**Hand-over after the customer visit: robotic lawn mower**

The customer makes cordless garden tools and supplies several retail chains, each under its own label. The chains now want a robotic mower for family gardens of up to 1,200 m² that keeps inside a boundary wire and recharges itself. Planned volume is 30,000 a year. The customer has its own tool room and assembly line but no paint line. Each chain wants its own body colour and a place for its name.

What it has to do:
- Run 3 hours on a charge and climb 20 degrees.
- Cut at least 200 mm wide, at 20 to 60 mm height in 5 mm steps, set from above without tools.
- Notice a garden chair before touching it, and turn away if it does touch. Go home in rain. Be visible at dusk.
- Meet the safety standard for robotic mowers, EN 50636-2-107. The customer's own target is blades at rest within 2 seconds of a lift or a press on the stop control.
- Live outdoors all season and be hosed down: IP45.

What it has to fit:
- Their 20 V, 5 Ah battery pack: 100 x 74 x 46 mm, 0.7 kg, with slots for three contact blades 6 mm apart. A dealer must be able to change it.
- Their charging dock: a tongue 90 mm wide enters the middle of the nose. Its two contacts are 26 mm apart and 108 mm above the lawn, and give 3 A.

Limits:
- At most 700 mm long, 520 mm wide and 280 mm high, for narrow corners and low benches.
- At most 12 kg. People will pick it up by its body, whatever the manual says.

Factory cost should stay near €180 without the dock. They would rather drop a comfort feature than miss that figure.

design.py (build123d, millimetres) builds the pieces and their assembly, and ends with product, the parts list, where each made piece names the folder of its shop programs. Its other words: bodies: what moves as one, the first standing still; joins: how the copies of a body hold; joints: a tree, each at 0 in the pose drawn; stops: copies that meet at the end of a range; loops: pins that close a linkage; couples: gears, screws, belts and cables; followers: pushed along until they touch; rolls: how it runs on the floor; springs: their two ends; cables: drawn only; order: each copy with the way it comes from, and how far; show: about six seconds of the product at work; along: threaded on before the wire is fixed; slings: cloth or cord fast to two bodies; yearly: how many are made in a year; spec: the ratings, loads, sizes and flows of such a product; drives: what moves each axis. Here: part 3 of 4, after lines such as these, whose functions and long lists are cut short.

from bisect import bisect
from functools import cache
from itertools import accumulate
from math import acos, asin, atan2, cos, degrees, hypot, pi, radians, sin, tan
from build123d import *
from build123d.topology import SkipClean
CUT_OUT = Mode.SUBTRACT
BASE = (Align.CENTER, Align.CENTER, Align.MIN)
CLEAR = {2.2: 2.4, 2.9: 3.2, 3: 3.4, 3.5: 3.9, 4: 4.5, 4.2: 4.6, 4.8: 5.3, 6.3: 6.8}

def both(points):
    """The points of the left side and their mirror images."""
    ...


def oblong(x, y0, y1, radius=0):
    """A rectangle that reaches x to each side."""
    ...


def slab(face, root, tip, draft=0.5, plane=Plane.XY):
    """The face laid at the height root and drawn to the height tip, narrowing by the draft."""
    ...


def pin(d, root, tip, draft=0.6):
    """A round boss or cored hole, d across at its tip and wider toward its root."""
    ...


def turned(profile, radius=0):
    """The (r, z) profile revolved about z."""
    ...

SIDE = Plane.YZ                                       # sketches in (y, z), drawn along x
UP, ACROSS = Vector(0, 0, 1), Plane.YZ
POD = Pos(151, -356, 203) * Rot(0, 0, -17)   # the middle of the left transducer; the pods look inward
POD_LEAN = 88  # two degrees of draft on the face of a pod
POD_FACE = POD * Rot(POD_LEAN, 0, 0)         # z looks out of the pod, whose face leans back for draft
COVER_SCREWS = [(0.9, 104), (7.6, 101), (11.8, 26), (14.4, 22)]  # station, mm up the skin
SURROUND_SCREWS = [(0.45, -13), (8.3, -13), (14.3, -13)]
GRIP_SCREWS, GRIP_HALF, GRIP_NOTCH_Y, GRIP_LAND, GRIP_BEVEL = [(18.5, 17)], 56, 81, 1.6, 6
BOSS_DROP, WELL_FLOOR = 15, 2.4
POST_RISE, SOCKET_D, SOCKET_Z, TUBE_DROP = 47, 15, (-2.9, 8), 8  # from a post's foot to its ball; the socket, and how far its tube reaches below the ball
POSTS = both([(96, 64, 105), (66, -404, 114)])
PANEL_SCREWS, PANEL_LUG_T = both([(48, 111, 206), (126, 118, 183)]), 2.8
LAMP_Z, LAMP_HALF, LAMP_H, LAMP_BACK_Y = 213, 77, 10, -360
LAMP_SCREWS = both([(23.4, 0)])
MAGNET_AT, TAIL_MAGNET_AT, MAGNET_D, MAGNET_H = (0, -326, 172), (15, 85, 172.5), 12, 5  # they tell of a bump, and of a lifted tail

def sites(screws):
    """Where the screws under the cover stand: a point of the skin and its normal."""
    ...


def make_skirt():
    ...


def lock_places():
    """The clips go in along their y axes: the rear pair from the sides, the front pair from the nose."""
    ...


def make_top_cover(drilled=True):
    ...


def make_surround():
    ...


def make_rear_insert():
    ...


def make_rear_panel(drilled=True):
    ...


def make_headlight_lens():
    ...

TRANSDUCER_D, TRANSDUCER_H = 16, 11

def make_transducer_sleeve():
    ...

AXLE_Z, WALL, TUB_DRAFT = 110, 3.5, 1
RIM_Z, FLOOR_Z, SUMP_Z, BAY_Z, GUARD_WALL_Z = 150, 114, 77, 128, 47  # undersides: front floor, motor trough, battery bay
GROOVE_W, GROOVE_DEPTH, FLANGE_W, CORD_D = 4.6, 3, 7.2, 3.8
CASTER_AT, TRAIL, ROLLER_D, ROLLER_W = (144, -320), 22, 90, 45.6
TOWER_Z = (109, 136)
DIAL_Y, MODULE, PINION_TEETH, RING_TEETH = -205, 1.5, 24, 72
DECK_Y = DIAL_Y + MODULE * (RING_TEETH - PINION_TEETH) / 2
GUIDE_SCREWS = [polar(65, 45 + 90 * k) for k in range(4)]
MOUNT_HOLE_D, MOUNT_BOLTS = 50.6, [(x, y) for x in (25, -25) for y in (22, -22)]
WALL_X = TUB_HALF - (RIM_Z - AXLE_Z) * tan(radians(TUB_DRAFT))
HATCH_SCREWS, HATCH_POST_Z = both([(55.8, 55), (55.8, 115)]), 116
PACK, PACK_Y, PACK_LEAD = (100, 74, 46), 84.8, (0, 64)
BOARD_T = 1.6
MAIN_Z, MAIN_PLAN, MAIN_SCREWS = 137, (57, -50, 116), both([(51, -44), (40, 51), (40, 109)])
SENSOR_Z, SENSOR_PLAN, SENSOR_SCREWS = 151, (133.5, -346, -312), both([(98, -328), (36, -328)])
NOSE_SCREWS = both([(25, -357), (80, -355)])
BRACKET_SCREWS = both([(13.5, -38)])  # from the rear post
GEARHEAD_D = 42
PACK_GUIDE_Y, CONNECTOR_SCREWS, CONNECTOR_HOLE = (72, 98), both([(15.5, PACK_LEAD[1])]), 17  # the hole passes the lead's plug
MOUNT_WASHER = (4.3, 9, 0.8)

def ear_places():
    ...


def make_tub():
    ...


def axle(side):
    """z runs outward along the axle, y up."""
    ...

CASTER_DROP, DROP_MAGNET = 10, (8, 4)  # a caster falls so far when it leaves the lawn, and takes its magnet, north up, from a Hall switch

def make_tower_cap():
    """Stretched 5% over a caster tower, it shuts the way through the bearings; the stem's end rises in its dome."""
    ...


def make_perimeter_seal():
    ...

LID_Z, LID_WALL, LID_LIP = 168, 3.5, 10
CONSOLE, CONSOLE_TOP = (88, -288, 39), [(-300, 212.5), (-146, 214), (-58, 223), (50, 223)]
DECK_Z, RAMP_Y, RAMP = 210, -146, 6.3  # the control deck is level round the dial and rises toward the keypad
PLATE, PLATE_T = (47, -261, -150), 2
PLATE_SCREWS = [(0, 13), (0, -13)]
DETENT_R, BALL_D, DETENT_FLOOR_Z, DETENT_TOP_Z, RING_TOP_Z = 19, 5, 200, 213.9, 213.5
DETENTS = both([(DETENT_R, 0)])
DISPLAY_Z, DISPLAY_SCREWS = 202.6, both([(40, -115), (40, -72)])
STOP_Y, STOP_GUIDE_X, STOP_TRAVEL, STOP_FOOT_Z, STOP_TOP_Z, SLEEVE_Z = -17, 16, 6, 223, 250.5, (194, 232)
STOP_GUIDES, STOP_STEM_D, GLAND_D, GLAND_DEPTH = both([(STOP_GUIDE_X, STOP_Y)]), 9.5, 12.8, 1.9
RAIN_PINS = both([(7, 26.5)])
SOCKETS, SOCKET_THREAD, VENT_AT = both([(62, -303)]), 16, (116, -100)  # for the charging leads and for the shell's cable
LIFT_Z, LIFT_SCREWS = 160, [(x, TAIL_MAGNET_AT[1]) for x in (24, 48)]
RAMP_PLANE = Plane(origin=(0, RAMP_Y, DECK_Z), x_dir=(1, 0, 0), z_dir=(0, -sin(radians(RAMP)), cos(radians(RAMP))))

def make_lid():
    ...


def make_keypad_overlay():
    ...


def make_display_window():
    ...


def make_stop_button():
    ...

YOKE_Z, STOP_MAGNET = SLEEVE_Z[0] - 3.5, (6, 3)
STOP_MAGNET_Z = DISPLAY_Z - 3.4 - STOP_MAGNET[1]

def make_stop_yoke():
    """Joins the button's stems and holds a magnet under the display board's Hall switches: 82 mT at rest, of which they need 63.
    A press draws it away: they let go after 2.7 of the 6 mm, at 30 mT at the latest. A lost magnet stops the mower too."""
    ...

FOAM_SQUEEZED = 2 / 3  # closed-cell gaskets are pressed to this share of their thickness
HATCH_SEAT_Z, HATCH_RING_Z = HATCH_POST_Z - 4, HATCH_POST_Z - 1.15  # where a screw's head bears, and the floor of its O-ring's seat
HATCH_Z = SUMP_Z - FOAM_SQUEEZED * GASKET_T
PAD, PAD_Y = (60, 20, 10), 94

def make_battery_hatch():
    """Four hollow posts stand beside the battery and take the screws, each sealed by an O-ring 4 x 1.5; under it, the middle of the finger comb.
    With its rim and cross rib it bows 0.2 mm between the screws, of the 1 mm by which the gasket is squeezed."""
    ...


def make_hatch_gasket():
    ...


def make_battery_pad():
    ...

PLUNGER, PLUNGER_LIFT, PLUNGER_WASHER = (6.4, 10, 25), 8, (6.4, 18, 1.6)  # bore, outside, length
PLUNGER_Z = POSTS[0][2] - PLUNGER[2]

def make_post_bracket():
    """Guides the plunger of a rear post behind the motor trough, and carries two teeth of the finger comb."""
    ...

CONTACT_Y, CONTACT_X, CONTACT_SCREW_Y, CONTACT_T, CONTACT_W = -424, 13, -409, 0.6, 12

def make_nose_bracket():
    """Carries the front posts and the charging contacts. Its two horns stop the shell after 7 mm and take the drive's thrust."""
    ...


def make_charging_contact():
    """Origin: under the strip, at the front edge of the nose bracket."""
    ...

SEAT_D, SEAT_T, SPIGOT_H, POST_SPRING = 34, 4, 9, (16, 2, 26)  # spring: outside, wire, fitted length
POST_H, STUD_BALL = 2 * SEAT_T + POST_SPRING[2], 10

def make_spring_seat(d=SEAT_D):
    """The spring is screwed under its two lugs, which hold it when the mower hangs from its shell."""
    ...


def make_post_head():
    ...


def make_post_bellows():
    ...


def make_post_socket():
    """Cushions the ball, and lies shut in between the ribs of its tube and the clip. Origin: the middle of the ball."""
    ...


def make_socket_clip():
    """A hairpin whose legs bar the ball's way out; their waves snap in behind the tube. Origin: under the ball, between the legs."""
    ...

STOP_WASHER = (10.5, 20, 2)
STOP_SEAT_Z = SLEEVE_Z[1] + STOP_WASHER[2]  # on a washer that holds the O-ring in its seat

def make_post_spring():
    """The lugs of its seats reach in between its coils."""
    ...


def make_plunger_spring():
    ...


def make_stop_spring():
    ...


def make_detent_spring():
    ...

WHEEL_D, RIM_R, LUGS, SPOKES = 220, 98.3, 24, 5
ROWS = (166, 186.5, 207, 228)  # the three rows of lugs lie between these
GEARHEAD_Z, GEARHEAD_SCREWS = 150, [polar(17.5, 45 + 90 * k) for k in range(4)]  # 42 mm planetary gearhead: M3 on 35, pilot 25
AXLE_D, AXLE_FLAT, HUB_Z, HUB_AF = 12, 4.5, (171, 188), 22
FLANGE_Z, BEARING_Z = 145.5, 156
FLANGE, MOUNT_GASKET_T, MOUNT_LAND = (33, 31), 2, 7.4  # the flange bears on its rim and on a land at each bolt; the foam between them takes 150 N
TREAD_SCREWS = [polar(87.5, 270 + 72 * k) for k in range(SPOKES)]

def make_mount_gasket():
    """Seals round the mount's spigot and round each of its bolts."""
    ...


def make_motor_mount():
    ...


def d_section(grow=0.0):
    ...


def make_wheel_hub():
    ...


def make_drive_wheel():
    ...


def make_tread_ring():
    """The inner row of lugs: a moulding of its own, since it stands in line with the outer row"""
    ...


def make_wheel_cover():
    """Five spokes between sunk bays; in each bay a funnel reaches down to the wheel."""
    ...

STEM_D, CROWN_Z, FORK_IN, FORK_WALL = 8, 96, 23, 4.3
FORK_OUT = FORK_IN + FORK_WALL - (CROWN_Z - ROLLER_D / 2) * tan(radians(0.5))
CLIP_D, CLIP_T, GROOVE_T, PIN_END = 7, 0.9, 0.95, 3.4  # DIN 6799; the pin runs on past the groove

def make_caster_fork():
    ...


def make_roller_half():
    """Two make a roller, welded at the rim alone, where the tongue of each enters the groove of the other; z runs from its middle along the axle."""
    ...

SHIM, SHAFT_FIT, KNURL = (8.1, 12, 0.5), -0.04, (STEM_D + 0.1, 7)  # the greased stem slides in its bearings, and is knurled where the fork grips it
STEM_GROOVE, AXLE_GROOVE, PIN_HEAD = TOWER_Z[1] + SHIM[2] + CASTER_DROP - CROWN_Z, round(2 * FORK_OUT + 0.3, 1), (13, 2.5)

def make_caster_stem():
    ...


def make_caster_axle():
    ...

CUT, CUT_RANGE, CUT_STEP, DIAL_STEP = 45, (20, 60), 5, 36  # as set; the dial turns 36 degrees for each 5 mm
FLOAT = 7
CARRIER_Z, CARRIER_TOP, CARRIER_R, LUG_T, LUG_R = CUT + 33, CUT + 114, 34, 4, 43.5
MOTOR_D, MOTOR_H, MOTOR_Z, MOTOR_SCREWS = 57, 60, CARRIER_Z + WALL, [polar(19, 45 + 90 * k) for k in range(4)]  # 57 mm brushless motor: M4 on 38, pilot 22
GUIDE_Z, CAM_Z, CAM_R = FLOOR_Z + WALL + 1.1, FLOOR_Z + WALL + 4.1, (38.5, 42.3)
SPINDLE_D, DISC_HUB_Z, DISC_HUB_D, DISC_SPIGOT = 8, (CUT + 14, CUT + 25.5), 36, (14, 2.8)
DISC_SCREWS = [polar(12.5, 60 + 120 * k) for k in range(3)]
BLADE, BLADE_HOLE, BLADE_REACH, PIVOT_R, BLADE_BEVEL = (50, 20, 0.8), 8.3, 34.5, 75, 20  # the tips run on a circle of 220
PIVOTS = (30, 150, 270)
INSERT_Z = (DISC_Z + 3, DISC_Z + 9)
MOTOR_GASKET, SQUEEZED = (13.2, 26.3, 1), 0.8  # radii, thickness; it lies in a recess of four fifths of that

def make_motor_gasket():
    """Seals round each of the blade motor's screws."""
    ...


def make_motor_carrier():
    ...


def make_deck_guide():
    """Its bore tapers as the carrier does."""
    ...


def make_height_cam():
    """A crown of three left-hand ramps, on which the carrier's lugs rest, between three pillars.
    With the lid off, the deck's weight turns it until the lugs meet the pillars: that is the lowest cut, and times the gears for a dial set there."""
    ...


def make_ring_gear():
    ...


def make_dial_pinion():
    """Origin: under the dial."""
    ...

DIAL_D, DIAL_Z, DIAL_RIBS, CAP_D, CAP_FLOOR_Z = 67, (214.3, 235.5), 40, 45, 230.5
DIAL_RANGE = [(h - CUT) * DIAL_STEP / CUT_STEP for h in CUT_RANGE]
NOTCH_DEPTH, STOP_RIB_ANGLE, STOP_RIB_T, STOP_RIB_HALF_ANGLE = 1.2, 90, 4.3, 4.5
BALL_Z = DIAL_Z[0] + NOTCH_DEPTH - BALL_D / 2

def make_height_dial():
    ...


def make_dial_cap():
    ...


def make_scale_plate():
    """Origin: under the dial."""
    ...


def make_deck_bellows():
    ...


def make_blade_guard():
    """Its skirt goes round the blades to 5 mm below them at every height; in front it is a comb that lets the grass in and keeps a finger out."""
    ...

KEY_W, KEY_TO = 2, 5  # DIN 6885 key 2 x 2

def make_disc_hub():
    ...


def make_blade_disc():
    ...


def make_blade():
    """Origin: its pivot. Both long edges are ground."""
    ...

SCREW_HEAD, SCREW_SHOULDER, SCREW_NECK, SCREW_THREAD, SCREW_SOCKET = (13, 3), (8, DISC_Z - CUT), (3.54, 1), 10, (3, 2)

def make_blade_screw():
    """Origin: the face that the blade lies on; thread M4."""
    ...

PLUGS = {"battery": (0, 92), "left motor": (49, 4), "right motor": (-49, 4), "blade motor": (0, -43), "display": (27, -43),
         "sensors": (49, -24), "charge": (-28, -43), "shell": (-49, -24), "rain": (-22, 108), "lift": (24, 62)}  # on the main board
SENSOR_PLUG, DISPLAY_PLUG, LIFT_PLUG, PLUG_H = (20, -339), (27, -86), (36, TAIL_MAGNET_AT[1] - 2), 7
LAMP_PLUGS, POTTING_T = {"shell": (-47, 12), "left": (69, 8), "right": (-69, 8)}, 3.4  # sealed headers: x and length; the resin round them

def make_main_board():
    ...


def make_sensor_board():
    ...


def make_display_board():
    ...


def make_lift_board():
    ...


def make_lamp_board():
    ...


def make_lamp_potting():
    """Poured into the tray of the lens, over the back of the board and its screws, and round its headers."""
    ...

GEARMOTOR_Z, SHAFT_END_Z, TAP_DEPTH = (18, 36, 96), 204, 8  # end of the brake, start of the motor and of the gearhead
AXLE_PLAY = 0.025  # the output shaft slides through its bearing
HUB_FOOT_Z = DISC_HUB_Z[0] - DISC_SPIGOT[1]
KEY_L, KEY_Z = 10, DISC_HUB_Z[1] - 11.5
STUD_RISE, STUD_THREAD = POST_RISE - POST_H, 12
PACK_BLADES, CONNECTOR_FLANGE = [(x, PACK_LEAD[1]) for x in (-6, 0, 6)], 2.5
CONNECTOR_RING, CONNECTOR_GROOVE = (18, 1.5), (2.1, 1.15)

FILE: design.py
PACK_BLADE, PACK_BLADE_Z = (0.8, 6, 12), HATCH_Z + PACK[2] - 8


def revolved(profile):
    with BuildPart() as part:
        add(turned(profile))
    return part.part


def make_gearmotor_case():
    r, (end, motor, joint) = GEARHEAD_D / 2, GEARMOTOR_Z
    with BuildPart() as part:
        add(turned([(0, end), (r - 3.5, end), (r - 2.5, end + 1), (r - 2.5, motor), (r - 1.5, motor), (r - 0.5, motor + 1), (r - 0.5, joint), (r, joint), (r, GEARHEAD_Z - 0.5), (r - 0.5, GEARHEAD_Z), (12.5, GEARHEAD_Z), (12.5, GEARHEAD_Z + 2),
                    (AXLE_D / 2 + 0.03, GEARHEAD_Z + 2), (AXLE_D / 2 + 0.03, GEARHEAD_Z - 20), (0, GEARHEAD_Z - 20)]))
        with Locations(*GEARHEAD_SCREWS):
            add(pin(3, GEARHEAD_Z, GEARHEAD_Z - TAP_DEPTH, 0), mode=CUT_OUT)
    return part.part


def make_gearmotor_shaft():
    with BuildPart() as part:
        add(pin(AXLE_D - AXLE_PLAY, GEARHEAD_Z - 20, HUB_Z[0], 0))
        add(slab(d_section(-AXLE_PLAY / 2), HUB_Z[0], HUB_Z[1] - 0.2, 0))
        add(pin(8, HUB_Z[1] - 0.2, SHAFT_END_Z, 0))
    return part.part


def make_blade_motor_case():
    r, top = MOTOR_D / 2, MOTOR_Z + MOTOR_H
    with BuildPart() as part:
        add(turned([(0, top), (r - 1, top), (r, top - 1), (r, MOTOR_Z + 0.5), (r - 0.5, MOTOR_Z), (11, MOTOR_Z), (11, MOTOR_Z - 2), (5.03, MOTOR_Z - 2), (5.03, top - 10), (0, top - 10)]))
        with Locations(*MOTOR_SCREWS):
            add(pin(4, MOTOR_Z, MOTOR_Z + TAP_DEPTH, 0), mode=CUT_OUT)
    return part.part

def make_key():
    with BuildPart() as part:
        with BuildSketch(SIDE.offset(KEY_TO - KEY_W - 0.2)):
            with Locations((0, KEY_Z + KEY_L / 2)):
                SlotOverall(KEY_L, KEY_W, rotation=90)
        extrude(amount=KEY_W)
    return part.part


def make_blade_motor_shaft():
    key, foot = make_key(), HUB_FOOT_Z + 0.3
    with BuildPart() as part:
        add(turned([(2, foot), (SPINDLE_D / 2 - 0.01, foot), (SPINDLE_D / 2 - 0.01, DISC_HUB_Z[1]), (5, DISC_HUB_Z[1]), (5, MOTOR_Z + MOTOR_H - 10), (0, MOTOR_Z + MOTOR_H - 10), (0, foot + 11), (2, foot + 11)]))
        add(key, mode=CUT_OUT)
    return part.part


def make_battery():
    with BuildPart() as part:
        Box(*PACK, align=BASE)
        fillet(edges(), 3)
        with Locations(*[(x, y - PACK_Y) for x, y in PACK_BLADES]):  # slots, and in them the sprung contacts that pinch the blades
            add([slab(oblong(1.2, -4, 4), PACK[2], PACK[2] - 2, 0), slab(oblong(PACK_BLADE[0] / 2, -4, 4), PACK[2], PACK[2] - 10, 0)], mode=CUT_OUT)
    return part.part


def make_battery_connector():
    """Hangs under the roof of the bay, against which an O-ring seals it; the pack plugs onto its blades as it is pushed in."""
    y, top, bore, (width, depth) = PACK_LEAD[1], HATCH_Z + PACK[2], CONNECTOR_RING[0], CONNECTOR_GROOVE
    with BuildPart() as part:
        add([slab(oblong(19.5, y - 12.5, y + 12.5, 6), BAY_Z, BAY_Z - CONNECTOR_FLANGE, 0), slab(oblong(10, y - 5, y + 5, 1), BAY_Z, top + 0.5, 0)])
        with Locations(PACK_LEAD):
            add(pin(CONNECTOR_HOLE - 0.4, BAY_Z, BAY_Z + WALL + 1, 0))
            add(Pos(0, 0, BAY_Z - depth) * make_washer(bore, bore + 2 * width, depth), mode=CUT_OUT)
        with Locations(*[(*p, PACK_BLADE_Z) for p in PACK_BLADES]):
            Box(*PACK_BLADE, align=BASE, mode=CUT_OUT)
        with Locations(*CONNECTOR_SCREWS):
            add(pin(CLEAR[2.2], BAY_Z, BAY_Z - CONNECTOR_FLANGE, 0), mode=CUT_OUT)
    return part.part


def make_connector_blade():
    """Plus, minus and thermistor."""
    with BuildPart() as part:
        Box(*PACK_BLADE, align=BASE)
    return part.part


TAG_T, TAG_REACH = 0.5, 9


def make_solder_tag():
    with BuildPart() as part:
        with BuildSketch():
            Circle(3)
            Rectangle(TAG_REACH, 3, align=(Align.MIN, Align.CENTER))
            Circle(1.6, mode=CUT_OUT)
        extrude(amount=TAG_T)
    return part.part


def make_transducer():
    return revolved([(0, 1.3), (TRANSDUCER_D / 2 - 0.4, 1.3), (TRANSDUCER_D / 2, 0.9), (TRANSDUCER_D / 2, 1 - TRANSDUCER_H), (0, 1 - TRANSDUCER_H)])


def make_ball_stud():
    with BuildPart() as part:
        add(turned([(0, -STUD_THREAD), (2.5, -STUD_THREAD), (3, 0.5 - STUD_THREAD), (3, 0), (4.5, 0), (4.5, 3), (2.7, 4.5), (2.5, STUD_RISE), (0, STUD_RISE)]))
        with BuildSketch():
            RegularPolygon(5, 6, major_radius=False)
        extrude(amount=3)
        with Locations((0, 0, STUD_RISE)):
            Sphere(STUD_BALL / 2)
    return part.part


SOCKET_TOP, SOCKET_TAIL, PLUG_THREAD, ELBOW = 8, 9.5, 7, (19, 24)  # from the lid's top; the elbow's height and reach


def make_panel_socket():
    """Fitted from inside with its lead and plug; its flange has an O-ring, simplified. Origin: on the lid."""
    r, flange = SOCKET_THREAD / 2, -LID_WALL
    return revolved([(0, flange - SOCKET_TAIL), (6, flange - SOCKET_TAIL), (6, flange - 3), (10, flange - 3), (10, flange), (r, flange), (r, SOCKET_TOP),
                     (6, SOCKET_TOP), (6, SOCKET_TOP - PLUG_THREAD - 1), (0, SOCKET_TOP - PLUG_THREAD - 1)])


def make_harness_plug():
    """Angled, and moulded onto its cable; its threaded ring turns by itself, simplified. Origin: on its socket."""
    height, reach = ELBOW
    with BuildPart() as part:
        add(turned([(0, -PLUG_THREAD), (5.5, -PLUG_THREAD), (6, 0.5 - PLUG_THREAD), (6, 0), (7.5, 0), (7.5, 10), (5.8, 10), (5.8, height + 5.8, 3), (0, height + 5.8)]))
        add(Pos(0, 0, height) * Rot(90, 0, 0) * pin(8, 0, reach, 3))
    return part.part


def make_lip_seal(bore, outside, width):
    return revolved([(outside / 2, 0), (outside / 2, width), (bore / 2 + 0.8, width), (bore / 2 - 0.1, width - 2), (bore / 2 + 0.6, 1), (bore / 2 + 1.8, 1), (bore / 2 + 1.8, width - 1.2), (outside / 2 - 1.2, width - 1.2), (outside / 2 - 1.2, 0)])


# ---------------------------------------------------------------- standard parts
def make_tapping_screw(d, length):
    return revolved([(0, -length), (0.1 * d, -length), (d / 2, 0.8 * d - length), (d / 2, 0), (0.95 * d, 0), (0.95 * d, 0.48 * d), (0.63 * d, 0.83 * d), (0, 0.83 * d)])


def make_machine_screw(d, length, head, height):
    return revolved([(0, -length), (0.39 * d, -length), (d / 2, 0.12 * d - length), (d / 2, 0), (head / 2, 0), (head / 2, 0.3 * height), (0.4 * head, 0.7 * height), (0.22 * head, height), (0, height)])


def make_washer(bore, outside, height):
    return revolved([(bore / 2, 0), (outside / 2, 0), (outside / 2, height), (bore / 2, height)])


def make_insert():
    return revolved([(2, -6), (2.5, -6), (2.5, 0), (2, 0)])


def make_nut(d, flats, height, collar=0):
    with BuildPart() as part:
        with BuildSketch():
            RegularPolygon(flats / 2, 6, major_radius=False)
        extrude(amount=height)
        if collar:
            Cylinder(0.47 * flats, height + collar, align=BASE)
        Hole(d / 2, 2 * height)
    return part.part


def make_clip():
    with BuildPart() as part:
        with BuildSketch():
            Circle(7)
            Circle(CLIP_D / 2, mode=CUT_OUT)
            with Locations((5, 0)):
                Rectangle(10, 6.1, mode=CUT_OUT)
        extrude(amount=CLIP_T)
    return part.part


def make_o_ring(bore, cord):
    with BuildPart() as part:
        Torus((bore + cord) / 2, cord / 2)
    return part.part


def make_ball():
    with BuildPart() as part:
        Sphere(BALL_D / 2)
    return part.part


def make_magnet(d, height):
    return revolved([(0, 0), (d / 2, 0), (d / 2, height), (0, height)])


def make_vent_plug():
    """M12 x 1.5, with a sealing ring"""
    with BuildPart() as part:
        add(turned([(0, -8), (6, -8), (6, 5.5), (8.3, 5.5), (8.3, 7), (6, 11), (0, 11)]))
        with BuildSketch():
            RegularPolygon(7.5, 6, major_radius=False)
        extrude(amount=3.5)
    return part.part


# ---------------------------------------------------------------- places
FLIP = Rot(180, 0, 0)
SIDES = (1, -1)  # left, right
AXLES = [axle(side) for side in SIDES]
WHEELS = [AXLES[0], AXLES[1] * Rot(0, 0, 180)]
CASTERS = [Pos(x, y) for x, y in both([CASTER_AT])]
DECK, DIAL = Pos(0, DECK_Y), Pos(0, DIAL_Y)
BLADES = [DECK * Rot(0, 0, a) * Pos(PIVOT_R, 0, CUT) for a in PIVOTS]
PODS = [POD_FACE, Pos(-POD.position.X, POD.position.Y, POD.position.Z) * Rot(0, 0, -POD.orientation.Z) * Rot(POD_LEAN, 0, 0)]
LAMP = Pos(0, LAMP_BACK_Y + BOARD_T, LAMP_Z) * Rot(90, 0, 0)
REAR_SCREWS = [(x + dx, y + dy) for x, y, z in POSTS[:2] for dx, dy in BRACKET_SCREWS]
CONTACT_SCREWS = both([(CONTACT_X, CONTACT_SCREW_Y)])
RAIN_Z = CONSOLE_TOP[-1][1]
TAG_Z = RAIN_Z - LID_WALL - TAG_T
WASHER_Z = [WALL_X - WALL + (y - MOUNT_WASHER[1] / 2) * tan(radians(TUB_DRAFT)) for x, y in MOUNT_BOLTS]


def at(points, z, turn=Pos()):
    return [Pos(p[0], p[1], z) * turn for p in points]


def under_wells(screws):
    return [Pos(p - UP * (BOSS_DROP + WELL_FLOOR)) * FLIP for p, n in sites(screws)]


if __name__ == "__main__":
    mount, gearmotor, gearmotor_shaft, wheel_hub = make_motor_mount(), make_gearmotor_case(), make_gearmotor_shaft(), make_wheel_hub()
    wheel, tread_ring, wheel_cover = make_drive_wheel(), make_tread_ring(), make_wheel_cover()
    fork, stem, caster_axle, roller_half, clip = make_caster_fork(), make_caster_stem(), make_caster_axle(), make_roller_half(), make_clip()
    bracket, seat, head, post_spring, bellows, stud, socket = make_post_bracket(), make_spring_seat(), make_post_head(), make_post_spring(), make_post_bellows(), make_ball_stud(), make_post_socket()
    blade, blade_screw, contact, sleeve, transducer = make_blade(), make_blade_screw(), make_charging_contact(), make_transducer_sleeve(), make_transducer()
    tapping = cache(make_tapping_screw)
    screw, washer, nut = cache(make_machine_screw), cache(make_washer), cache(make_nut)
    assembly = Compound(children=[
        Pos() * make_tub(),  # Tub
        Pos(0, 0, RIM_Z - GROOVE_DEPTH + CORD_D / 2) * make_perimeter_seal(),  # Perimeter seal
        Pos() * make_lid(),  # Lid
        *[p * Pos(0, 0, RIM_Z + LID_WALL) * tapping(4.2, 16) for p in ear_places()],  # Lid screw
        *[a * mount for a in AXLES],  # Motor mount
        *[a * gearmotor for a in AXLES],  # Gearmotor
        *[a * gearmotor_shaft for a in WHEELS],  # Gearmotor shaft
        *[a * p * washer(3.2, 7, 0.5) for a in AXLES for p in at(GEARHEAD_SCREWS, GEARHEAD_Z + 4)],  # Gearhead washer
        *[a * p * screw(3, 10, 5.6, 2.4) for a in AXLES for p in at(GEARHEAD_SCREWS, GEARHEAD_Z + 4.5)],  # Gearhead screw
        *[a * Pos(0, 0, BEARING_Z) * washer(16.4, 24, 6) for a in AXLES],  # Axle bearing outer ring
        *[a * Pos(0, 0, BEARING_Z) * washer(12, 15.8, 6) for a in AXLES],  # Axle bearing inner ring
        *[a * Pos(0, 0, BEARING_Z + 6) * make_lip_seal(12, 24.2, 5) for a in AXLES],  # Axle seal
        *[a * Pos(0, 0, WALL_X) * Rot(TUB_DRAFT, 0, 0) * Pos(0, 0, (FOAM_SQUEEZED - 1) * MOUNT_GASKET_T / 2) * make_mount_gasket() for a in AXLES],  # Mount gasket
        *[a * p * washer(4.3, 9, 0.8) for a in AXLES for p in at(MOUNT_BOLTS, FLANGE_Z)],  # Sealing washer
        *[a * p * screw(4, 20, 7.6, 2.2) for a in AXLES for p in at(MOUNT_BOLTS, FLANGE_Z + 0.8)],  # Mount bolt
        *[a * Pos(*p, z) * FLIP * washer(*MOUNT_WASHER) for a in AXLES for p, z in zip(MOUNT_BOLTS, WASHER_Z)],  # Mount washer
        *[a * Pos(*p, z - MOUNT_WASHER[2]) * FLIP * Rot(0, 0, 30) * nut(4, 7, 3.2, 1.8) for a in AXLES for p, z in zip(MOUNT_BOLTS, WASHER_Z)],  # Mount nut
        *[a * wheel_hub for a in WHEELS],  # Wheel hub
        *[a * wheel for a in WHEELS],  # Drive wheel
        *[a * tread_ring for a in WHEELS],  # Tread ring
        *[a * p * tapping(4.2, 16) for a in WHEELS for p in at(TREAD_SCREWS, ROWS[1] - WALL, FLIP)],  # Tread screw
        *[a * Pos(0, 0, HUB_Z[1] + 4) * washer(8.4, 16, 1.6) for a in AXLES],  # Wheel washer
        *[a * Pos(0, 0, HUB_Z[1] + 5.6) * nut(8, 13, 6.8, 2.4) for a in AXLES],  # Wheel nut
        *[a * wheel_cover for a in WHEELS],  # Wheel cover
        *[c * Pos(0, 0, z) * washer(13.1, 22, 7) for c in CASTERS for z in (TOWER_Z[0], TOWER_Z[1] - 7)],  # Caster bearing outer ring
        *[c * Pos(0, 0, z) * washer(8, 12.5, 7) for c in CASTERS for z in (TOWER_Z[0], TOWER_Z[1] - 7)],  # Caster bearing inner ring
        *[c * fork for c in CASTERS],  # Caster fork
        *[c * Pos(0, 0, CROWN_Z) * stem for c in CASTERS],  # Caster stem
        *[c * Pos(0, 0, TOWER_Z[1]) * washer(*SHIM) for c in CASTERS],  # Stem shim
        *[c * Pos(0, 0, CROWN_Z + STEM_GROOVE) * clip for c in CASTERS],  # Stem clip
        *[c * Pos(0, 0, CROWN_Z + STEM_GROOVE + PIN_END) * make_magnet(*DROP_MAGNET) for c in CASTERS],  # Drop magnet
        *[c * make_tower_cap() for c in CASTERS],  # Tower cap
        *[c * Pos(-FORK_OUT, TRAIL, ROLLER_D / 2) * Rot(0, 90, 0) * caster_axle for c in CASTERS],  # Caster axle
        *[c * Pos(AXLE_GROOVE - FORK_OUT, TRAIL, ROLLER_D / 2) * Rot(0, 90, 0) * clip for c in CASTERS],  # Axle clip
        *[c * Pos(0, TRAIL, ROLLER_D / 2) * Rot(0, 90 * side, 0) * roller_half for c in CASTERS for side in SIDES],  # Roller half
        DECK * make_deck_bellows(),  # Deck bellows
        DECK * make_deck_guide(),  # Deck guide
        *[DECK * p * tapping(3.5, 13) for p in at(GUIDE_SCREWS, CAM_Z)],  # Guide screw
        DECK * make_height_cam(),  # Height cam
        DECK * make_ring_gear(),  # Ring gear
        DECK * make_motor_carrier(),  # Motor carrier
        DECK * Pos(0, 0, CARRIER_Z - 0.5) * FLIP * make_lip_seal(10, 18.2, 5),  # Spindle seal
        DECK * Pos(0, 0, MOTOR_Z - (SQUEEZED + 1) * MOTOR_GASKET[2] / 2) * make_motor_gasket(),  # Motor gasket
        DECK * make_blade_motor_case(),  # Blade motor
        DECK * make_blade_motor_shaft(),  # Blade motor shaft
        DECK * make_key(),  # Key
        DECK * make_blade_guard(),  # Blade guard
        *[DECK * p * screw(4, 14, 7.6, 2.2) for p in at(MOTOR_SCREWS, CARRIER_Z - 4, FLIP)],  # Motor screw
        DECK * make_disc_hub(),  # Disc hub
        DECK * Pos(0, 0, HUB_FOOT_Z - 1) * washer(4.3, 12, 1),  # Hub washer
        DECK * Pos(0, 0, HUB_FOOT_Z - 1) * FLIP * screw(4, 10, 7.6, 2.2),  # Hub screw
        DECK * make_blade_disc(),  # Blade disc
        *[DECK * p * screw(4, 12, 7.6, 2.2) for p in at(DISC_SCREWS, DISC_HUB_Z[0] - 3.2, FLIP)],  # Disc screw
        *[b * Pos(0, 0, INSERT_Z[1] - CUT) * make_insert() for b in BLADES],  # Blade insert
        *[b * blade for b in BLADES],  # Blade
        *[b * blade_screw for b in BLADES],  # Blade screw
        DIAL * make_dial_pinion(),  # Dial pinion
        DIAL * Pos(0, 0, DECK_Z - PLATE_T - 1.2) * make_o_ring(11, 2),  # Dial O-ring
        DIAL * make_scale_plate(),  # Scale plate
        *[DIAL * p * tapping(2.9, 9.5) for p in at(PLATE_SCREWS, DECK_Z)],  # Plate screw
        *[DIAL * p * make_detent_spring() for p in at(DETENTS, DETENT_FLOOR_Z)],  # Detent spring
        *[DIAL * p * make_ball() for p in at(DETENTS, BALL_Z)],  # Detent ball
        DIAL * make_height_dial(),  # Height dial
        DIAL * Pos(0, 0, CAP_FLOOR_Z) * tapping(4.2, 13),  # Dial screw
        DIAL * make_dial_cap(),  # Dial cap
        RAMP_PLANE.location * make_keypad_overlay(),  # Keypad overlay
        RAMP_PLANE.location * make_display_window(),  # Display window
        Pos(0, 0, DISPLAY_Z) * make_display_board(),  # Display board
        *[p * tapping(2.2, 6.5) for p in at(DISPLAY_SCREWS, DISPLAY_Z, FLIP)],  # Display screw
        Pos() * make_stop_button(),  # Stop button
        *[p * make_o_ring(10, 1.5) for p in at(STOP_GUIDES, SLEEVE_Z[1] - GLAND_DEPTH / 2)],  # Stop O-ring
        *[p * washer(*STOP_WASHER) for p in at(STOP_GUIDES, SLEEVE_Z[1])],  # Stop washer
        *[p * make_stop_spring() for p in at(STOP_GUIDES, STOP_SEAT_Z)],  # Stop spring
        Pos() * make_stop_yoke(),  # Stop yoke
        Pos(0, STOP_Y, STOP_MAGNET_Z) * make_magnet(*STOP_MAGNET),  # Stop magnet
        *[p * tapping(4.8, 22) for p in at(STOP_GUIDES, YOKE_Z, FLIP)],  # Stop screw
        *[p * washer(3.2, 7, 0.5) for p in at(RAIN_PINS, RAIN_Z)],  # Electrode washer
        *[p * screw(3, 10, 5.6, 2.4) for p in at(RAIN_PINS, RAIN_Z + 0.5)],  # Rain electrode
        *[Pos(x, y, TAG_Z) * Rot(0, 0, 0 if x > 0 else 180) * make_solder_tag() for x, y in RAIN_PINS],  # Solder tag
        *[p * nut(3, 5.5, 2.4, 1.6) for p in at(RAIN_PINS, TAG_Z, FLIP)],  # Electrode nut
        Pos(*SOCKETS[0], LID_Z) * make_panel_socket(),  # Charge socket
        Pos(*SOCKETS[1], LID_Z) * make_panel_socket(),  # Shell socket
        *[p * nut(SOCKET_THREAD, 19, 3) for p in at(SOCKETS, LID_Z)],  # Socket nut
        Pos(*SOCKETS[0], LID_Z + SOCKET_TOP) * make_harness_plug(),  # Charge plug
        Pos(*SOCKETS[1], LID_Z + SOCKET_TOP) * make_harness_plug(),  # Shell plug
        Pos(*VENT_AT, LID_Z) * make_vent_plug(),  # Vent plug
        Pos(*VENT_AT, LID_Z - LID_WALL) * FLIP * nut(12, 15, 3),  # Gland nut
        Pos(0, 0, LIFT_Z) * make_lift_board(),  # Lift board
        *[p * tapping(2.2, 6.5) for p in at(LIFT_SCREWS, LIFT_Z, FLIP)],  # Lift board screw
        Pos(0, 0, MAIN_Z) * make_main_board(),  # Main board
        Pos(0, 0, SENSOR_Z) * make_sensor_board(),  # Sensor board
        *[p * tapping(2.9, 8) for p in at(MAIN_SCREWS, MAIN_Z + BOARD_T) + at(SENSOR_SCREWS, SENSOR_Z + BOARD_T)],  # Board screw
        Pos() * make_battery_connector(),  # Battery connector
        *[p * make_connector_blade() for p in at(PACK_BLADES, PACK_BLADE_Z)],  # Connector blade
        Pos(*PACK_LEAD, BAY_Z - CONNECTOR_GROOVE[1] / 2) * make_o_ring(*CONNECTOR_RING),  # Connector O-ring
        *[p * tapping(2.2, 6.5) for p in at(CONNECTOR_SCREWS, BAY_Z - CONNECTOR_FLANGE, FLIP)],  # Connector screw
        Pos(0, PAD_Y, BAY_Z - PAD[2]) * make_battery_pad(),  # Battery pad
        Pos(0, PACK_Y, HATCH_Z) * make_battery(),  # Battery
        Pos(0, 0, HATCH_Z) * make_hatch_gasket(),  # Hatch gasket
        Pos() * make_battery_hatch(),  # Battery hatch
        *[p * make_o_ring(4, 1.5) for p in at(HATCH_SCREWS, (HATCH_RING_Z + HATCH_POST_Z) / 2)],  # Hatch O-ring
        *[p * tapping(3.5, 13) for p in at(HATCH_SCREWS, HATCH_SEAT_Z, FLIP)],  # Hatch screw
        Pos() * make_nose_bracket(),  # Nose bracket
        *[Pos(x, y) * bracket for x, y, z in POSTS[:2]],  # Post bracket
        *[p * tapping(4.2, 16) for p in at(NOSE_SCREWS, FLOOR_Z - WALL, FLIP) + at(REAR_SCREWS, SUMP_Z - WALL, FLIP)],  # Bracket screw
        *[Pos(side * CONTACT_X, CONTACT_Y, FLOOR_Z) * contact for side in SIDES],  # Charging contact
        *[p * make_solder_tag() for p in at(CONTACT_SCREWS, FLOOR_Z + CONTACT_T, Rot(0, 0, 90))],  # Contact tag
        *[p * tapping(2.9, 9.5) for p in at(CONTACT_SCREWS, FLOOR_Z + CONTACT_T + TAG_T)],  # Contact screw
        *[Pos(p) * seat for p in POSTS],  # Post foot
        *[Pos(x, y, z - WALL) * FLIP * tapping(6.3, 22) for x, y, z in POSTS[2:]],  # Post screw
        *[p * washer(*PLUNGER) for p in at(POSTS[:2], PLUNGER_Z)],  # Plunger
        *[p * make_plunger_spring() for p in at(POSTS[:2], PLUNGER_Z)],  # Plunger spring
        *[p * washer(*PLUNGER_WASHER) for p in at(POSTS[:2], PLUNGER_Z, FLIP)],  # Plunger washer
        *[p * tapping(6.3, 45) for p in at(POSTS[:2], PLUNGER_Z - PLUNGER_WASHER[2], FLIP)],  # Plunger screw
        *[Pos(x, y, z + SEAT_T) * post_spring for x, y, z in POSTS],  # Post spring
        *[Pos(x, y, z + POST_H) * FLIP * head for x, y, z in POSTS],  # Post head
        *[Pos(p) * bellows for p in POSTS],  # Post bellows
        *[Pos(x, y, z + POST_H) * stud for x, y, z in POSTS],  # Ball stud
        *[Pos(x, y, z + POST_RISE) * socket for x, y, z in POSTS],  # Post socket
        *[place * make_socket_clip() for place in lock_places()],  # Socket clip
        Pos() * make_skirt(),  # Skirt
        Pos() * make_top_cover(),  # Top cover
        Pos() * make_surround(),  # Surround
        Pos() * make_rear_insert(),  # Rear insert
        Pos() * make_rear_panel(),  # Rear panel
        *[p * tapping(3.5, 9.5) for p in under_wells(COVER_SCREWS + SURROUND_SCREWS + GRIP_SCREWS) + [Pos(x, y, z - PANEL_LUG_T) * FLIP for x, y, z in PANEL_SCREWS]],  # Shell screw
        *[Pos(p) * make_magnet(MAGNET_D, MAGNET_H) for p in (MAGNET_AT, TAIL_MAGNET_AT)],  # Shell magnet
        Pos(0, 0, LAMP_Z) * make_headlight_lens(),  # Headlight lens
        LAMP * make_lamp_board(),  # Lamp board
        *[LAMP * p * tapping(2.2, 9.5) for p in at(LAMP_SCREWS, 0, FLIP)],  # Lamp screw
        LAMP * make_lamp_potting(),  # Lamp potting
        *[p * sleeve for p in PODS],  # Transducer sleeve
        *[p * transducer for p in PODS],  # Transducer
    ])


# ---------------------------------------------------------------- the product
def copies(name, *numbers):
    """Names of copies: those numbered, or with one number the first so many."""
    return [f"{name}-{k}" for k in (numbers if len(numbers) > 1 else range(1, numbers[0] + 1))]


def one(k, *names):
    return [f"{name}-{k}" for name in names]


def share_of(k, name, count):
    """The k-th set of so many copies."""
    return [f"{name}-{(k - 1) * count + j + 1}" for j in range(count)]


def made(name, material, finish, folder=None, **more):
    return {name: {"folder": folder or name.lower().replace(" ", "_"), "material": material, "finish": finish, **more}}


def bought(what, *names, **more):
    return {name: {"bought": what, **more} for name in names}


def tapped(points, d, pitch, z0, z1, male=False):
    return [{"male": male, "d": d, "pitch": pitch, "from": [*p, z0], "to": [*p, z1]} for p in points]


def put(names, way=None, travel=30, **more):
    names = [names] if isinstance(names, str) else names
    return {"put": names, **({"from": list(way), "travel": travel} if way else {}), **more}


def hinge(name, on, point, axis, moves=None, **more):
    return {"name": name, "type": "hinge", "on": on, "moves": moves or name, "at": list(point), "axis": list(axis), **more}


def slide(name, point, limits, on="chassis", moves=None, **more):
    return {"name": name, "type": "slide", "on": on, "moves": moves or name, "at": list(point), "axis": [0, 0, 1], "range": limits, **more}


def cable(d, *through, finish="black rubber"):
    """Each stop is (point, way) on the chassis, or (point, way, body)."""
    return {"d": d, "finish": finish, "through": [[(*body, "chassis")[0], list(point), list(way)] for point, way, *body in through]}


BLACK, GREY, RED = "#333333 plastic", "#7d8789 plastic", "#c8211c plastic"
ABOVE, BELOW, AHEAD, BEHIND, LEFT, RIGHT = (0, 0, 1), (0, 0, -1), (0, -1, 0), (0, 1, 0), (1, 0, 0), (-1, 0, 0)
HANDS = [(1, "left", 1), (2, "right", -1)]
GEARMOTOR, BLADE_MOTOR = "brushless gear motor 42 mm, 20 V 15 W, 120:1, with Hall sensors and power-off brake 0.03 N m", "brushless motor 57 mm, 20 V 60 W, 2300 rpm, with Hall sensors"
CONNECTOR = "battery blade connector, 3 poles, 15 A, with O-ring groove, lead and plug"
CHARGE_POLES, SHELL_POLES = "T-coded, 12 A, IP67", "A-coded, 4 poles, IP67"
POST_SWAY = 10  # degrees: the shell gives 5 mm each way; its stops lie at 7 mm


def drive_unit_steps(k, side):
    out, inward = (side, 0, 0), (-side, 0, 0)
    upper, lower = (share_of(k, "Mount washer", 4)[j::2] for j in (0, 1))
    return [put(lower, ABOVE, 30),
            {"group": f"drive unit {k}", "steps": [
                put(f"Motor mount-{k}"), put(one(k, "Gearmotor", "Gearmotor shaft"), inward, 75), put(share_of(k, "Gearhead washer", 4), out), put(share_of(k, "Gearhead screw", 4), out),
                put(one(k, "Axle bearing outer ring", "Axle bearing inner ring"), out, 55), put(f"Axle seal-{k}", out, 50), put(f"Mount gasket-{k}", inward, 135)]},
            put(f"@drive unit {k}", out, 140), put(share_of(k, "Sealing washer", 4), out), put(share_of(k, "Mount bolt", 4), out), put(upper, inward, 12), put(share_of(k, "Mount nut", 4), inward, 12)]

def wheel_steps(k, side):
    out, inward = (side, 0, 0), (-side, 0, 0)
    return [{"group": f"wheel {k}", "steps": [put(f"Drive wheel-{k}"), put(f"Tread ring-{k}", inward), put(share_of(k, "Tread screw", SPOKES), inward), put(f"Wheel hub-{k}", inward)]},
            put(f"@wheel {k}", out, 50), put(f"Wheel washer-{k}", out, 45), put(f"Wheel nut-{k}", out, 45), put(f"Wheel cover-{k}", out)]


def caster_steps(k):
    rings = lambda j: one(2 * k - 2 + j, "Caster bearing outer ring", "Caster bearing inner ring")
    return [put(rings(1), BELOW), put(rings(2), ABOVE),
            {"group": f"roller {k}", "steps": [put(f"Roller half-{2 * k - 1}"), put(f"Roller half-{2 * k}", RIGHT)]},
            {"group": f"caster {k}", "steps": [put(f"Caster fork-{k}"), put(f"Caster stem-{k}", BELOW, 80), put(f"@roller {k}", BELOW, 70), put(f"Caster axle-{k}", RIGHT, 65), put(f"Axle clip-{k}", ABOVE, 12)]},
            put(f"@caster {k}", BELOW, 50), put(f"Stem shim-{k}", ABOVE, 16), put(f"Stem clip-{k}", RIGHT, 12), put(f"Drop magnet-{k}", ABOVE), put(f"Tower cap-{k}", ABOVE)]


def post_steps(k):
    """The rear posts, 1 and 2, are screwed to their plungers, and the front ones to the nose bracket."""
    foot = [put(f"{name}-{k}", BELOW, 50) for name in ("Plunger", "Plunger spring", "Plunger washer", "Plunger screw")] if k < 3 else [put(f"Post screw-{k - 2}", BELOW, 50)]
    return [put(f"Post foot-{k}", ABOVE), *foot, put(f"Post spring-{k}", ABOVE), put(f"Post head-{k}", ABOVE), put(f"Ball stud-{k}", ABOVE), put(f"Post bellows-{k}", ABOVE, 60)]


def post_base(k):
    return f"plunger {k}" if k < 3 else "chassis"


PLUG_Z, BOW, HARNESS_Z = MAIN_Z + BOARD_T + PLUG_H, 14, 140  # a lead bows over into its plug; harnesses lie above the floor's ribs
LAMP_PLUG_Y = LAMP_BACK_Y + BOARD_T + 10


def into_plug(name, way, shift=0):
    x, y = PLUGS[name][0] + shift, PLUGS[name][1]
    return [((x - 2 * BOW * way[0], y - 2 * BOW * way[1], PLUG_Z), ABOVE), ((x - BOW * way[0], y - BOW * way[1], PLUG_Z + BOW), way), ((x, y, PLUG_Z), BELOW)]


def into_elbow(x, y):
    return (x, y - ELBOW[1], LID_Z + SOCKET_TOP + ELBOW[0]), BEHIND


def from_socket(x, y):
    z = LID_Z - LID_WALL - SOCKET_TAIL
    return [((x, y, z), BELOW), ((x, y + BOW, z - BOW), BEHIND)]


def motor_lead(hand, side):
    """It leaves the motor's end, so that it goes through the tub's wall ahead of it, plug first."""
    end = GEARMOTOR_Z[0]
    return cable(4.5, ((side * end, 0, AXLE_Z), (-side, 0, 0)), ((side * (end - BOW), BOW, AXLE_Z), BEHIND), ((side * end, 2 * BOW, AXLE_Z + 1), (side, 0, 0)), ((side * 60, 2 * BOW, AXLE_Z + 6), (side, 0, 0.4)),
                 ((side * 76, 18, 135), (0, -0.6, 1)), *into_plug(f"{hand} motor", (-side, 0, 0))[1:])


def blade_motor_lead():
    """A turn of slack in the carrier; it leaves between two horns."""
    top, y = MOTOR_Z + MOTOR_H, DECK_Y
    return cable(4.5, ((0, y, top), ABOVE, "deck"), ((10, y + 10, top + 15), (1, 0.6, 0.2), "deck"), ((24, y - 2, top + 17), (0, -1, 0.1), "deck"), ((4, y - 16, top + 19), (-1, 0, 0.2), "deck"),
                 ((-16, y + 6, 192), (-0.8, 0.5, 0.7)), ((-48, y + 27, 198), (-0.87, 0.5, 0)), ((-64, y + 38, 182), BELOW), ((-44, -100, 160), (1, 1, 0)), ((0, -75, 159), (0.3, 1, 0)), *into_plug("blade motor", BEHIND)[1:])


def charge_leads(side):
    """From a contact's tag to the plug on the lid, and from the socket under it to the main board."""
    gap, (x, y), finish = 1.3 * side, SOCKETS[0], "red rubber" if side < 0 else "black rubber"
    return [cable(2.4, ((side * CONTACT_X, CONTACT_SCREW_Y + TAG_REACH - 1, FLOOR_Z + CONTACT_T + TAG_T + 0.7), BEHIND), ((gap * 4, -391, 135), ABOVE), ((6 + gap, -388, 172), (0.2, 1, 0.6)), ((48 + gap, -354, 192), (1, 1, 0.4)),
                  into_elbow(x + gap, y), finish=finish),
            cable(2.4, *from_socket(x + gap, y), ((0, -268 - gap, HARNESS_Z + 8), RIGHT), ((gap - 62, -210, HARNESS_Z), BEHIND), ((gap - 55, -105, HARNESS_Z), (0.5, 1, 0)), *into_plug("charge", BEHIND, gap)[1:], finish=finish)]


def transducer_lead(pod, side):
    return cable(2.4, ((pod * Pos(0, 0, 1 - TRANSDUCER_H)).position, -Plane(pod).z_dir, "shell"), ((side * 157, -333, 193), (0, 0.4, -1), "shell"), ((side * 146, -328, 182), (-side, 0, 0), "shell"),
                 ((side * 104, -328, 200), (-side, 0, 0.4), "shell"), ((side * 78, -330, 211), (-side, -0.5, 0.2), "shell"), ((side * LAMP_PLUGS["left"][0], LAMP_PLUG_Y, LAMP_Z), AHEAD, "shell"))


product = {
    "name": "Robotic lawn mower",
    "yearly": 30000,
    "pieces": {
        **made("Tub", "ABS", BLACK), **made("Lid", "ASA", BLACK), **made("Perimeter seal", "silicone", "#d9822b rubber"),
        # the skirt's PP is an impact copolymer, for frost
        **made("Skirt", "PP", BLACK), **made("Top cover", "ASA", GREY), **made("Surround", "ASA", BLACK), **made("Rear insert", "ASA", BLACK), **made("Rear panel", "ASA", BLACK),
        **made("Headlight lens", "PC", "clear"), **made("Transducer sleeve", "silicone", "#7d8789 rubber"),
        **made("Motor mount", "PA6-GF30", BLACK), **made("Mount gasket", "foam", "black rubber"), **made("Wheel hub", "sintered steel", "blackened steel"),
        **made("Drive wheel", "ASA", BLACK), **made("Tread ring", "ASA", BLACK), **made("Wheel cover", "ASA", BLACK),
        **made("Caster fork", "PA6-GF30", BLACK), **made("Roller half", "PP", BLACK), **made("Tower cap", "rubber EPDM", "black rubber"),
        **made("Caster stem", "stainless steel 304", "stainless steel"), **made("Caster axle", "cold-heading steel C10C", "zinc steel"),
        **made("Deck bellows", "rubber EPDM", "black rubber"), **made("Deck guide", "PA6-GF30", BLACK), **made("Motor carrier", "PA6-GF30", BLACK), **made("Motor gasket", "rubber EPDM", "black rubber"),
        **made("Height cam", "acetal (POM)", "white plastic"), **made("Ring gear", "acetal (POM)", "white plastic"), **made("Dial pinion", "PA6", BLACK),
        **made("Blade guard", "PA6-GF30", BLACK), **made("Disc hub", "aluminium 6061-T6", "aluminium"), **made("Blade disc", "PA6-GF30", BLACK),
        **made("Blade", "stainless steel 420", "stainless steel"), **made("Blade screw", "bolt steel 23MnB4", "zinc steel", threads=tapped([(0, 0)], 4, 0.7, SCREW_SHOULDER[1] + SCREW_NECK[1], SCREW_SHOULDER[1] + SCREW_THREAD, True)),
        **made("Scale plate", "ASA", BLACK), **made("Height dial", "ASA", BLACK), **made("Dial cap", "ASA", BLACK), **made("Stop button", "ASA", RED), **made("Stop yoke", "PA6-GF30", BLACK),
        **made("Keypad overlay", "PET", "#262626 plastic", flexible=True), **made("Display window", "PC", "clear"),
        **made("Battery hatch", "ABS", BLACK), **made("Hatch gasket", "foam", "black rubber"), **made("Battery pad", "foam", "black rubber"),
        **made("Nose bracket", "PA6-GF30", BLACK), **made("Post bracket", "PA6-GF30", BLACK), **made("Charging contact", "brass C260", "nickel"),
        **made("Post foot", "PA6-GF30", BLACK, "spring_seat"), **made("Post head", "PA6-GF30", BLACK),
        **made("Post bellows", "rubber EPDM", "black rubber"), **made("Post socket", "rubber EPDM", "black rubber"),
        **made("Socket clip", "stainless steel 304", "stainless steel"), **made("Plunger spring", "stainless spring steel 301", "stainless steel"),
        **made("Post spring", "stainless spring steel 301", "stainless steel"), **made("Stop spring", "stainless spring steel 301", "stainless steel"), **made("Detent spring", "stainless spring steel 301", "stainless steel"),
        **made("Main board", "FR4", "green"), **made("Sensor board", "FR4", "green"), **made("Display board", "FR4", "black"), **made("Lamp board", "FR4", "white"), **made("Lift board", "FR4", "green"),
        **bought("polyurethane potting resin, poured", "Lamp potting", material="resin", finish="black plastic"),
        **bought(GEARMOTOR, "Gearmotor", material="steel", finish="steel", grams=820, threads=tapped(GEARHEAD_SCREWS, 3, 0.5, GEARHEAD_Z, GEARHEAD_Z - TAP_DEPTH)),
        **bought(GEARMOTOR, "Gearmotor shaft", material="steel", finish="steel", grams=60, threads=tapped([(0, 0)], 8, 1.25, HUB_Z[1], SHAFT_END_Z, True)),
        **bought(BLADE_MOTOR, "Blade motor", material="steel", finish="blackened steel", grams=660, threads=tapped(MOTOR_SCREWS, 4, 0.7, MOTOR_Z, MOTOR_Z + TAP_DEPTH)),
        **bought(BLADE_MOTOR, "Blade motor shaft", material="steel", finish="steel", grams=30, threads=tapped([(0, 0)], 4, 0.7, HUB_FOOT_Z + 0.3, HUB_FOOT_Z + 11.3)),
        **bought("lithium-ion battery pack 20 V 5 Ah, 5S2P 18650, with protection board and thermistor", "Battery", finish="#2b5fa8 plastic", grams=700),
        **bought(CONNECTOR, "Battery connector", material="PA6", finish="black plastic"), **bought(CONNECTOR, "Connector blade", material="brass", finish="nickel"),
        **bought("solder tag M3, tinned brass", "Solder tag", "Contact tag", material="brass", finish="nickel"),
        **bought("waterproof ultrasonic transducer 16 mm, 40 kHz, 140 Vpp, with lead and sealed plug", "Transducer", material="aluminium", finish="#d0d0d0 paint", grams=4),
        **bought("ball stud, 10 mm ball, thread-forming M6 x 12", "Ball stud", material="steel", finish="zinc steel", threads=tapped([(0, 0)], 6, -1, 0, -STUD_THREAD, True)),
        **bought("radial shaft seal 12 x 24 x 5, NBR", "Axle seal", material="rubber NBR", finish="black rubber"),
        **bought("radial shaft seal 10 x 18 x 5, NBR", "Spindle seal", material="rubber NBR", finish="black rubber"),
        **bought("membrane vent plug M12 x 1.5", "Vent plug", material="PA6", finish="black plastic", threads=tapped([(0, 0)], 12, 1.5, 0, -8, True)),
        **bought("parallel key DIN 6885 A 2 x 2 x 10", "Key", material="steel", finish="steel"),
        **bought("shim washer 8 x 12 x 0.5", "Stem shim", material="steel", finish="steel"),
        **bought("washer ISO 7093 M4", "Hub washer", material="steel", finish="zinc steel"), **bought("washer ISO 7093 M6", "Plunger washer", material="steel", finish="zinc steel"),
        **bought("spacer sleeve 10 x 6.4 x 25, stainless", "Plunger", material="stainless steel 304", finish="stainless steel"),
        **bought("bonded sealing washer M4, steel with NBR", "Sealing washer", material="steel", finish="zinc steel"),
        **bought("BEARING 6901", "Axle bearing outer ring", "Axle bearing inner ring"),
        **bought("sealed ball bearing 608-2RS, 8 x 22 x 7", "Caster bearing outer ring", "Caster bearing inner ring", material="steel", finish="steel"),
        **bought("ORING 11x2", "Dial O-ring"), **bought("ORING 4x1.5", "Hatch O-ring"), **bought("ORING 18x1.5", "Connector O-ring"),
        **bought("O-ring 10 x 1.5, EPDM 50 Shore A", "Stop O-ring", material="rubber EPDM", finish="black rubber"),
        **{f"{use} socket": {"bought": f"M12 panel socket, rear mounting, {poles}, with O-ring, lead and plug", "material": "brass", "finish": "nickel", "grams": 18,
                             "threads": tapped([(0, 0)], SOCKET_THREAD, 1.5, -LID_WALL, SOCKET_TOP, True) + tapped([(0, 0)], 12, 1, SOCKET_TOP, SOCKET_TOP - PLUG_THREAD - 1)} for use, poles in (("Charge", CHARGE_POLES), ("Shell", SHELL_POLES))},
        **{f"{use} plug": {"bought": f"M12 angled plug, {poles}, moulded onto its cable", "material": "PA6", "finish": "black plastic", "threads": tapped([(0, 0)], 12, 1, 0, -PLUG_THREAD, True)}
           for use, poles in (("Charge", CHARGE_POLES), ("Shell", SHELL_POLES))},
        **bought("lock nut for panel sockets M16 x 1.5", "Socket nut", material="brass", finish="nickel", threads=tapped([(0, 0)], SOCKET_THREAD, 1.5, 0, 3)),
        **bought("lock nut for cable glands M12 x 1.5", "Gland nut", material="brass", finish="nickel", threads=tapped([(0, 0)], 12, 1.5, 0, 3)),
        **bought("MAGNET 12x5", "Shell magnet"), **bought("MAGNET 8x4", "Drop magnet"), **bought("MAGNET 6x3", "Stop magnet"), **bought("BALL 5", "Detent ball", finish="stainless steel"),
        **bought("DIN6799 7", "Stem clip", "Axle clip", finish="stainless steel"), **bought("INSERT M4x6", "Blade insert"),
        **bought("ISO7045 M3x10", "Gearhead screw"), **bought("ISO7045 M3x10", "Rain electrode", finish="stainless steel"), **bought("ISO10511 M3", "Electrode nut"),
        **bought("NYLON M3", "Gearhead washer", "Electrode washer"),
        # gearhead, motor, hub, disc and blade screws come with a locking patch on the thread
        **bought("ISO7380 M4x20", "Mount bolt", finish="zinc steel"), **bought("ISO7380 M4x14", "Motor screw", finish="zinc steel"),
        **bought("ISO7380 M4x12", "Disc screw", finish="zinc steel"), **bought("ISO7380 M4x10", "Hub screw", finish="zinc steel"),
        **bought("ISO10511 M4", "Mount nut"), **bought("ISO7040 M8", "Wheel nut"), **bought("ISO7089 M8", "Wheel washer"), **bought("ISO7089 M4", "Mount washer"), **bought("ISO7089 M10", "Stop washer", finish="stainless steel"),
        **bought("TAPPING 6.3x45", "Plunger screw"), **bought("TAPPING 6.3x22", "Post screw"), **bought("TAPPING 4.8x22", "Stop screw"),
        **bought("TAPPING 4.2x16", "Lid screw", "Tread screw", "Bracket screw"), **bought("TAPPING 4.2x13", "Dial screw"),
        **bought("TAPPING 3.5x13", "Guide screw", "Hatch screw"), **bought("TAPPING 3.5x9.5", "Shell screw"),
        **bought("TAPPING 2.9x9.5", "Plate screw", "Contact screw"), **bought("TAPPING 2.9x8", "Board screw"),
        **bought("TAPPING 2.2x9.5", "Lamp screw"), **bought("TAPPING 2.2x6.5", "Display screw", "Lift board screw", "Connector screw"),
    },
    "bodies": {
        "chassis": ["Tub-1"],
        **{f"{hand} wheel": one(k, "Gearmotor shaft", "Axle bearing inner ring", "Wheel hub", "Drive wheel", "Tread ring", "Wheel washer", "Wheel nut", "Wheel cover") + share_of(k, "Tread screw", SPOKES) for k, hand, side in HANDS},
        **{f"{hand} swivel": one(k, "Stem shim") + share_of(k, "Caster bearing inner ring", 2) for k, hand, side in HANDS},
        **{f"{hand} caster": one(k, "Caster fork", "Caster stem", "Stem clip", "Drop magnet", "Caster axle", "Axle clip") for k, hand, side in HANDS},
        **{f"{hand} roller": share_of(k, "Roller half", 2) for k, hand, side in HANDS},
        "deck": one(1, "Motor carrier", "Spindle seal", "Motor gasket", "Blade motor", "Blade guard") + copies("Motor screw", 4),
        "disc": one(1, "Blade motor shaft", "Key", "Disc hub", "Hub washer", "Hub screw", "Blade disc") + copies("Disc screw", 3) + copies("Blade insert", 3) + copies("Blade screw", 3),
        **{f"blade {k}": [f"Blade-{k}"] for k in (1, 2, 3)},
        "cam": one(1, "Height cam", "Ring gear"),
        "dial": one(1, "Dial pinion", "Height dial", "Dial screw", "Dial cap"),
        **{f"detent {k}": [f"Detent ball-{k}"] for k in (1, 2)},
        "stop": one(1, "Stop button", "Stop yoke", "Stop magnet") + copies("Stop screw", 2),
        **{f"plunger {k}": one(k, "Post foot", "Plunger", "Plunger washer", "Plunger screw") for k in (1, 2)},
        **{f"post {k}": one(k, "Post head", "Ball stud") for k in (1, 2, 3, 4)},
        "shell": one(1, "Top cover", "Skirt", "Surround", "Rear insert", "Rear panel", "Headlight lens", "Lamp board", "Lamp potting") + copies("Shell magnet", 2)
        + copies("Shell screw", 20) + copies("Lamp screw", 2) + copies("Transducer sleeve", 2) + copies("Transducer", 2) + copies("Post socket", 4) + copies("Socket clip", 4),
    },
    "joins": [
        *[one(k, a, b) + [how] for k in (1, 2) for a, b, how in (
            ("Axle bearing outer ring", "Motor mount", "press"), ("Axle seal", "Motor mount", "press"), ("Wheel cover", "Drive wheel", "snap"),
            ("Caster stem", "Caster fork", "press"), ("Stem clip", "Caster stem", "snap"), ("Drop magnet", "Caster stem", "glue"),
            ("Axle clip", "Caster axle", "snap"), ("Transducer", "Transducer sleeve", "press"))],
        *[one(k, "Axle bearing inner ring", "Gearmotor shaft") + ["glue"] for k in (1, 2)],  # retaining compound: no pressing force goes through the gearhead
        *[[*share_of(k, "Roller half", 2), "weld"] for k in (1, 2)],  # by ultrasound, on an energy director along the tongue
        *[[ring, "Tub-1", "press"] for ring in copies("Caster bearing outer ring", 4)],  # the load presses each against its shoulder
        *[[cap, "Tub-1", "press"] for cap in copies("Tower cap", 2)],
        *[[sleeve, "Top cover-1", "snap"] for sleeve in copies("Transducer sleeve", 2)],
        *[[socket, "Top cover-1", "press"] for socket in copies("Post socket", 4)],
        *[[hairpin, "Top cover-1", "snap"] for hairpin in copies("Socket clip", 4)],
        ["Shell magnet-2", "Skirt-1", "press"],
        *[[insert, "Blade disc-1", "press"] for insert in copies("Blade insert", 3)],  # knurled, and melted in with a hot tip
        *[one(k, "Post spring", seat) + ["press"] for k in (1, 2, 3, 4) for seat in ("Post foot", "Post head")],  # screwed on under the lugs, so that the wire beds into the spigot
        ["Ring gear-1", "Height cam-1", "rests"],  # keyed by three tabs, and kept down by the pinion and two ribs of the lid
        ["Dial cap-1", "Height dial-1", "glue"],  # with a tape that lets it be prised off the screw
        *[one(1, a, b) + [how] for a, b, how in (
            ("Spindle seal", "Motor carrier", "press"), ("Stop magnet", "Stop yoke", "glue"), ("Shell magnet", "Surround", "glue"),
            ("Headlight lens", "Surround", "glue"), ("Lamp potting", "Lamp board", "glue"), ("Keypad overlay", "Lid", "glue"), ("Display window", "Lid", "glue"), ("Battery pad", "Tub", "glue"), ("Hatch gasket", "Battery hatch", "glue"))],
    ],
    "joints": [
        *[hinge(f"{hand} wheel", "chassis", (side * BEARING_Z, 0, AXLE_Z), LEFT) for k, hand, side in HANDS],
        *[hinge(f"{hand} caster", "chassis", (side * CASTER_AT[0], CASTER_AT[1], TOWER_Z[0]), ABOVE, f"{hand} swivel") for k, hand, side in HANDS],
        *[slide(f"{hand} drop", (side * CASTER_AT[0], CASTER_AT[1], TOWER_Z[0]), [-CASTER_DROP, 0], f"{hand} swivel", f"{hand} caster", lifted=True, holds_by="load") for k, hand, side in HANDS],
        *[hinge(f"{hand} roller", f"{hand} caster", (side * CASTER_AT[0], CASTER_AT[1] + TRAIL, ROLLER_D / 2), LEFT) for k, hand, side in HANDS],
        hinge("dial", "chassis", (0, DIAL_Y, DECK_Z), ABOVE, range=DIAL_RANGE, holds_by=["Detent ball-1", "Height dial-1"]),
        hinge("cam", "chassis", (0, DECK_Y, CAM_Z), ABOVE),
        slide("deck", (0, DECK_Y, CARRIER_TOP), [CUT_RANGE[0] - CUT, CUT_RANGE[1] - CUT + FLOAT]),
        hinge("disc", "deck", (0, DECK_Y, MOTOR_Z), ABOVE),
        *[hinge(f"blade {k}", "disc", b.position, ABOVE) for k, b in enumerate(BLADES, 1)],
        *[slide(f"detent {k}", (x, DIAL_Y, BALL_Z), [-NOTCH_DEPTH - 0.3, 0]) for k, (x, y) in enumerate(DETENTS, 1)],
        slide("stop", (0, STOP_Y, STOP_FOOT_Z), [-STOP_TRAVEL, 0]),
        *[slide(f"plunger {k}", post, [0, PLUNGER_LIFT]) for k, post in enumerate(POSTS[:2], 1)],
        # the posts bend sideways as well, and stretch 2 mm when the mower is carried by its shell
        *[hinge(f"post {k}", post_base(k), (x, y, z + POST_H / 2), LEFT, range=[-POST_SWAY, POST_SWAY], flexes=f"Post spring-{k}") for k, (x, y, z) in enumerate(POSTS, 1)],
        hinge("shell", "post 1", (*POSTS[0][:2], POSTS[0][2] + POST_RISE), LEFT),
    ],
    "loops": [{"between": [f"post {k}", "shell"], "type": "ball", "at": [x, y, z + POST_RISE], "axis": list(LEFT)} for k, (x, y, z) in enumerate(POSTS, 1) if k > 1],
    "stops": [*[{"joint": "dial", "at": end, "between": ["Height dial-1", "Scale plate-1"]} for end in DIAL_RANGE],
              {"joint": "stop", "at": -STOP_TRAVEL, "between": ["Stop button-1", "Lid-1"]}, {"joint": "stop", "at": 0, "between": ["Stop yoke-1", "Lid-1"]},
              *[{"joint": f"{hand} drop", "at": end, "between": pair} for k, hand, side in HANDS
                for end, pair in ((-CASTER_DROP, one(k, "Stem clip", "Stem shim")), (0, [f"Caster fork-{k}", f"Caster bearing inner ring-{2 * k - 1}"]))],
              *[{"joint": f"plunger {k}", "at": end, "between": one(k, piece, "Post bracket")} for k in (1, 2) for end, piece in ((0, "Post foot"), (PLUNGER_LIFT, "Plunger washer"))]],
    "couples": [{"follows": "cam", "drive": "dial", "ratio": PINION_TEETH / RING_TEETH, "between": ["Ring gear-1", "Dial pinion-1"]}],
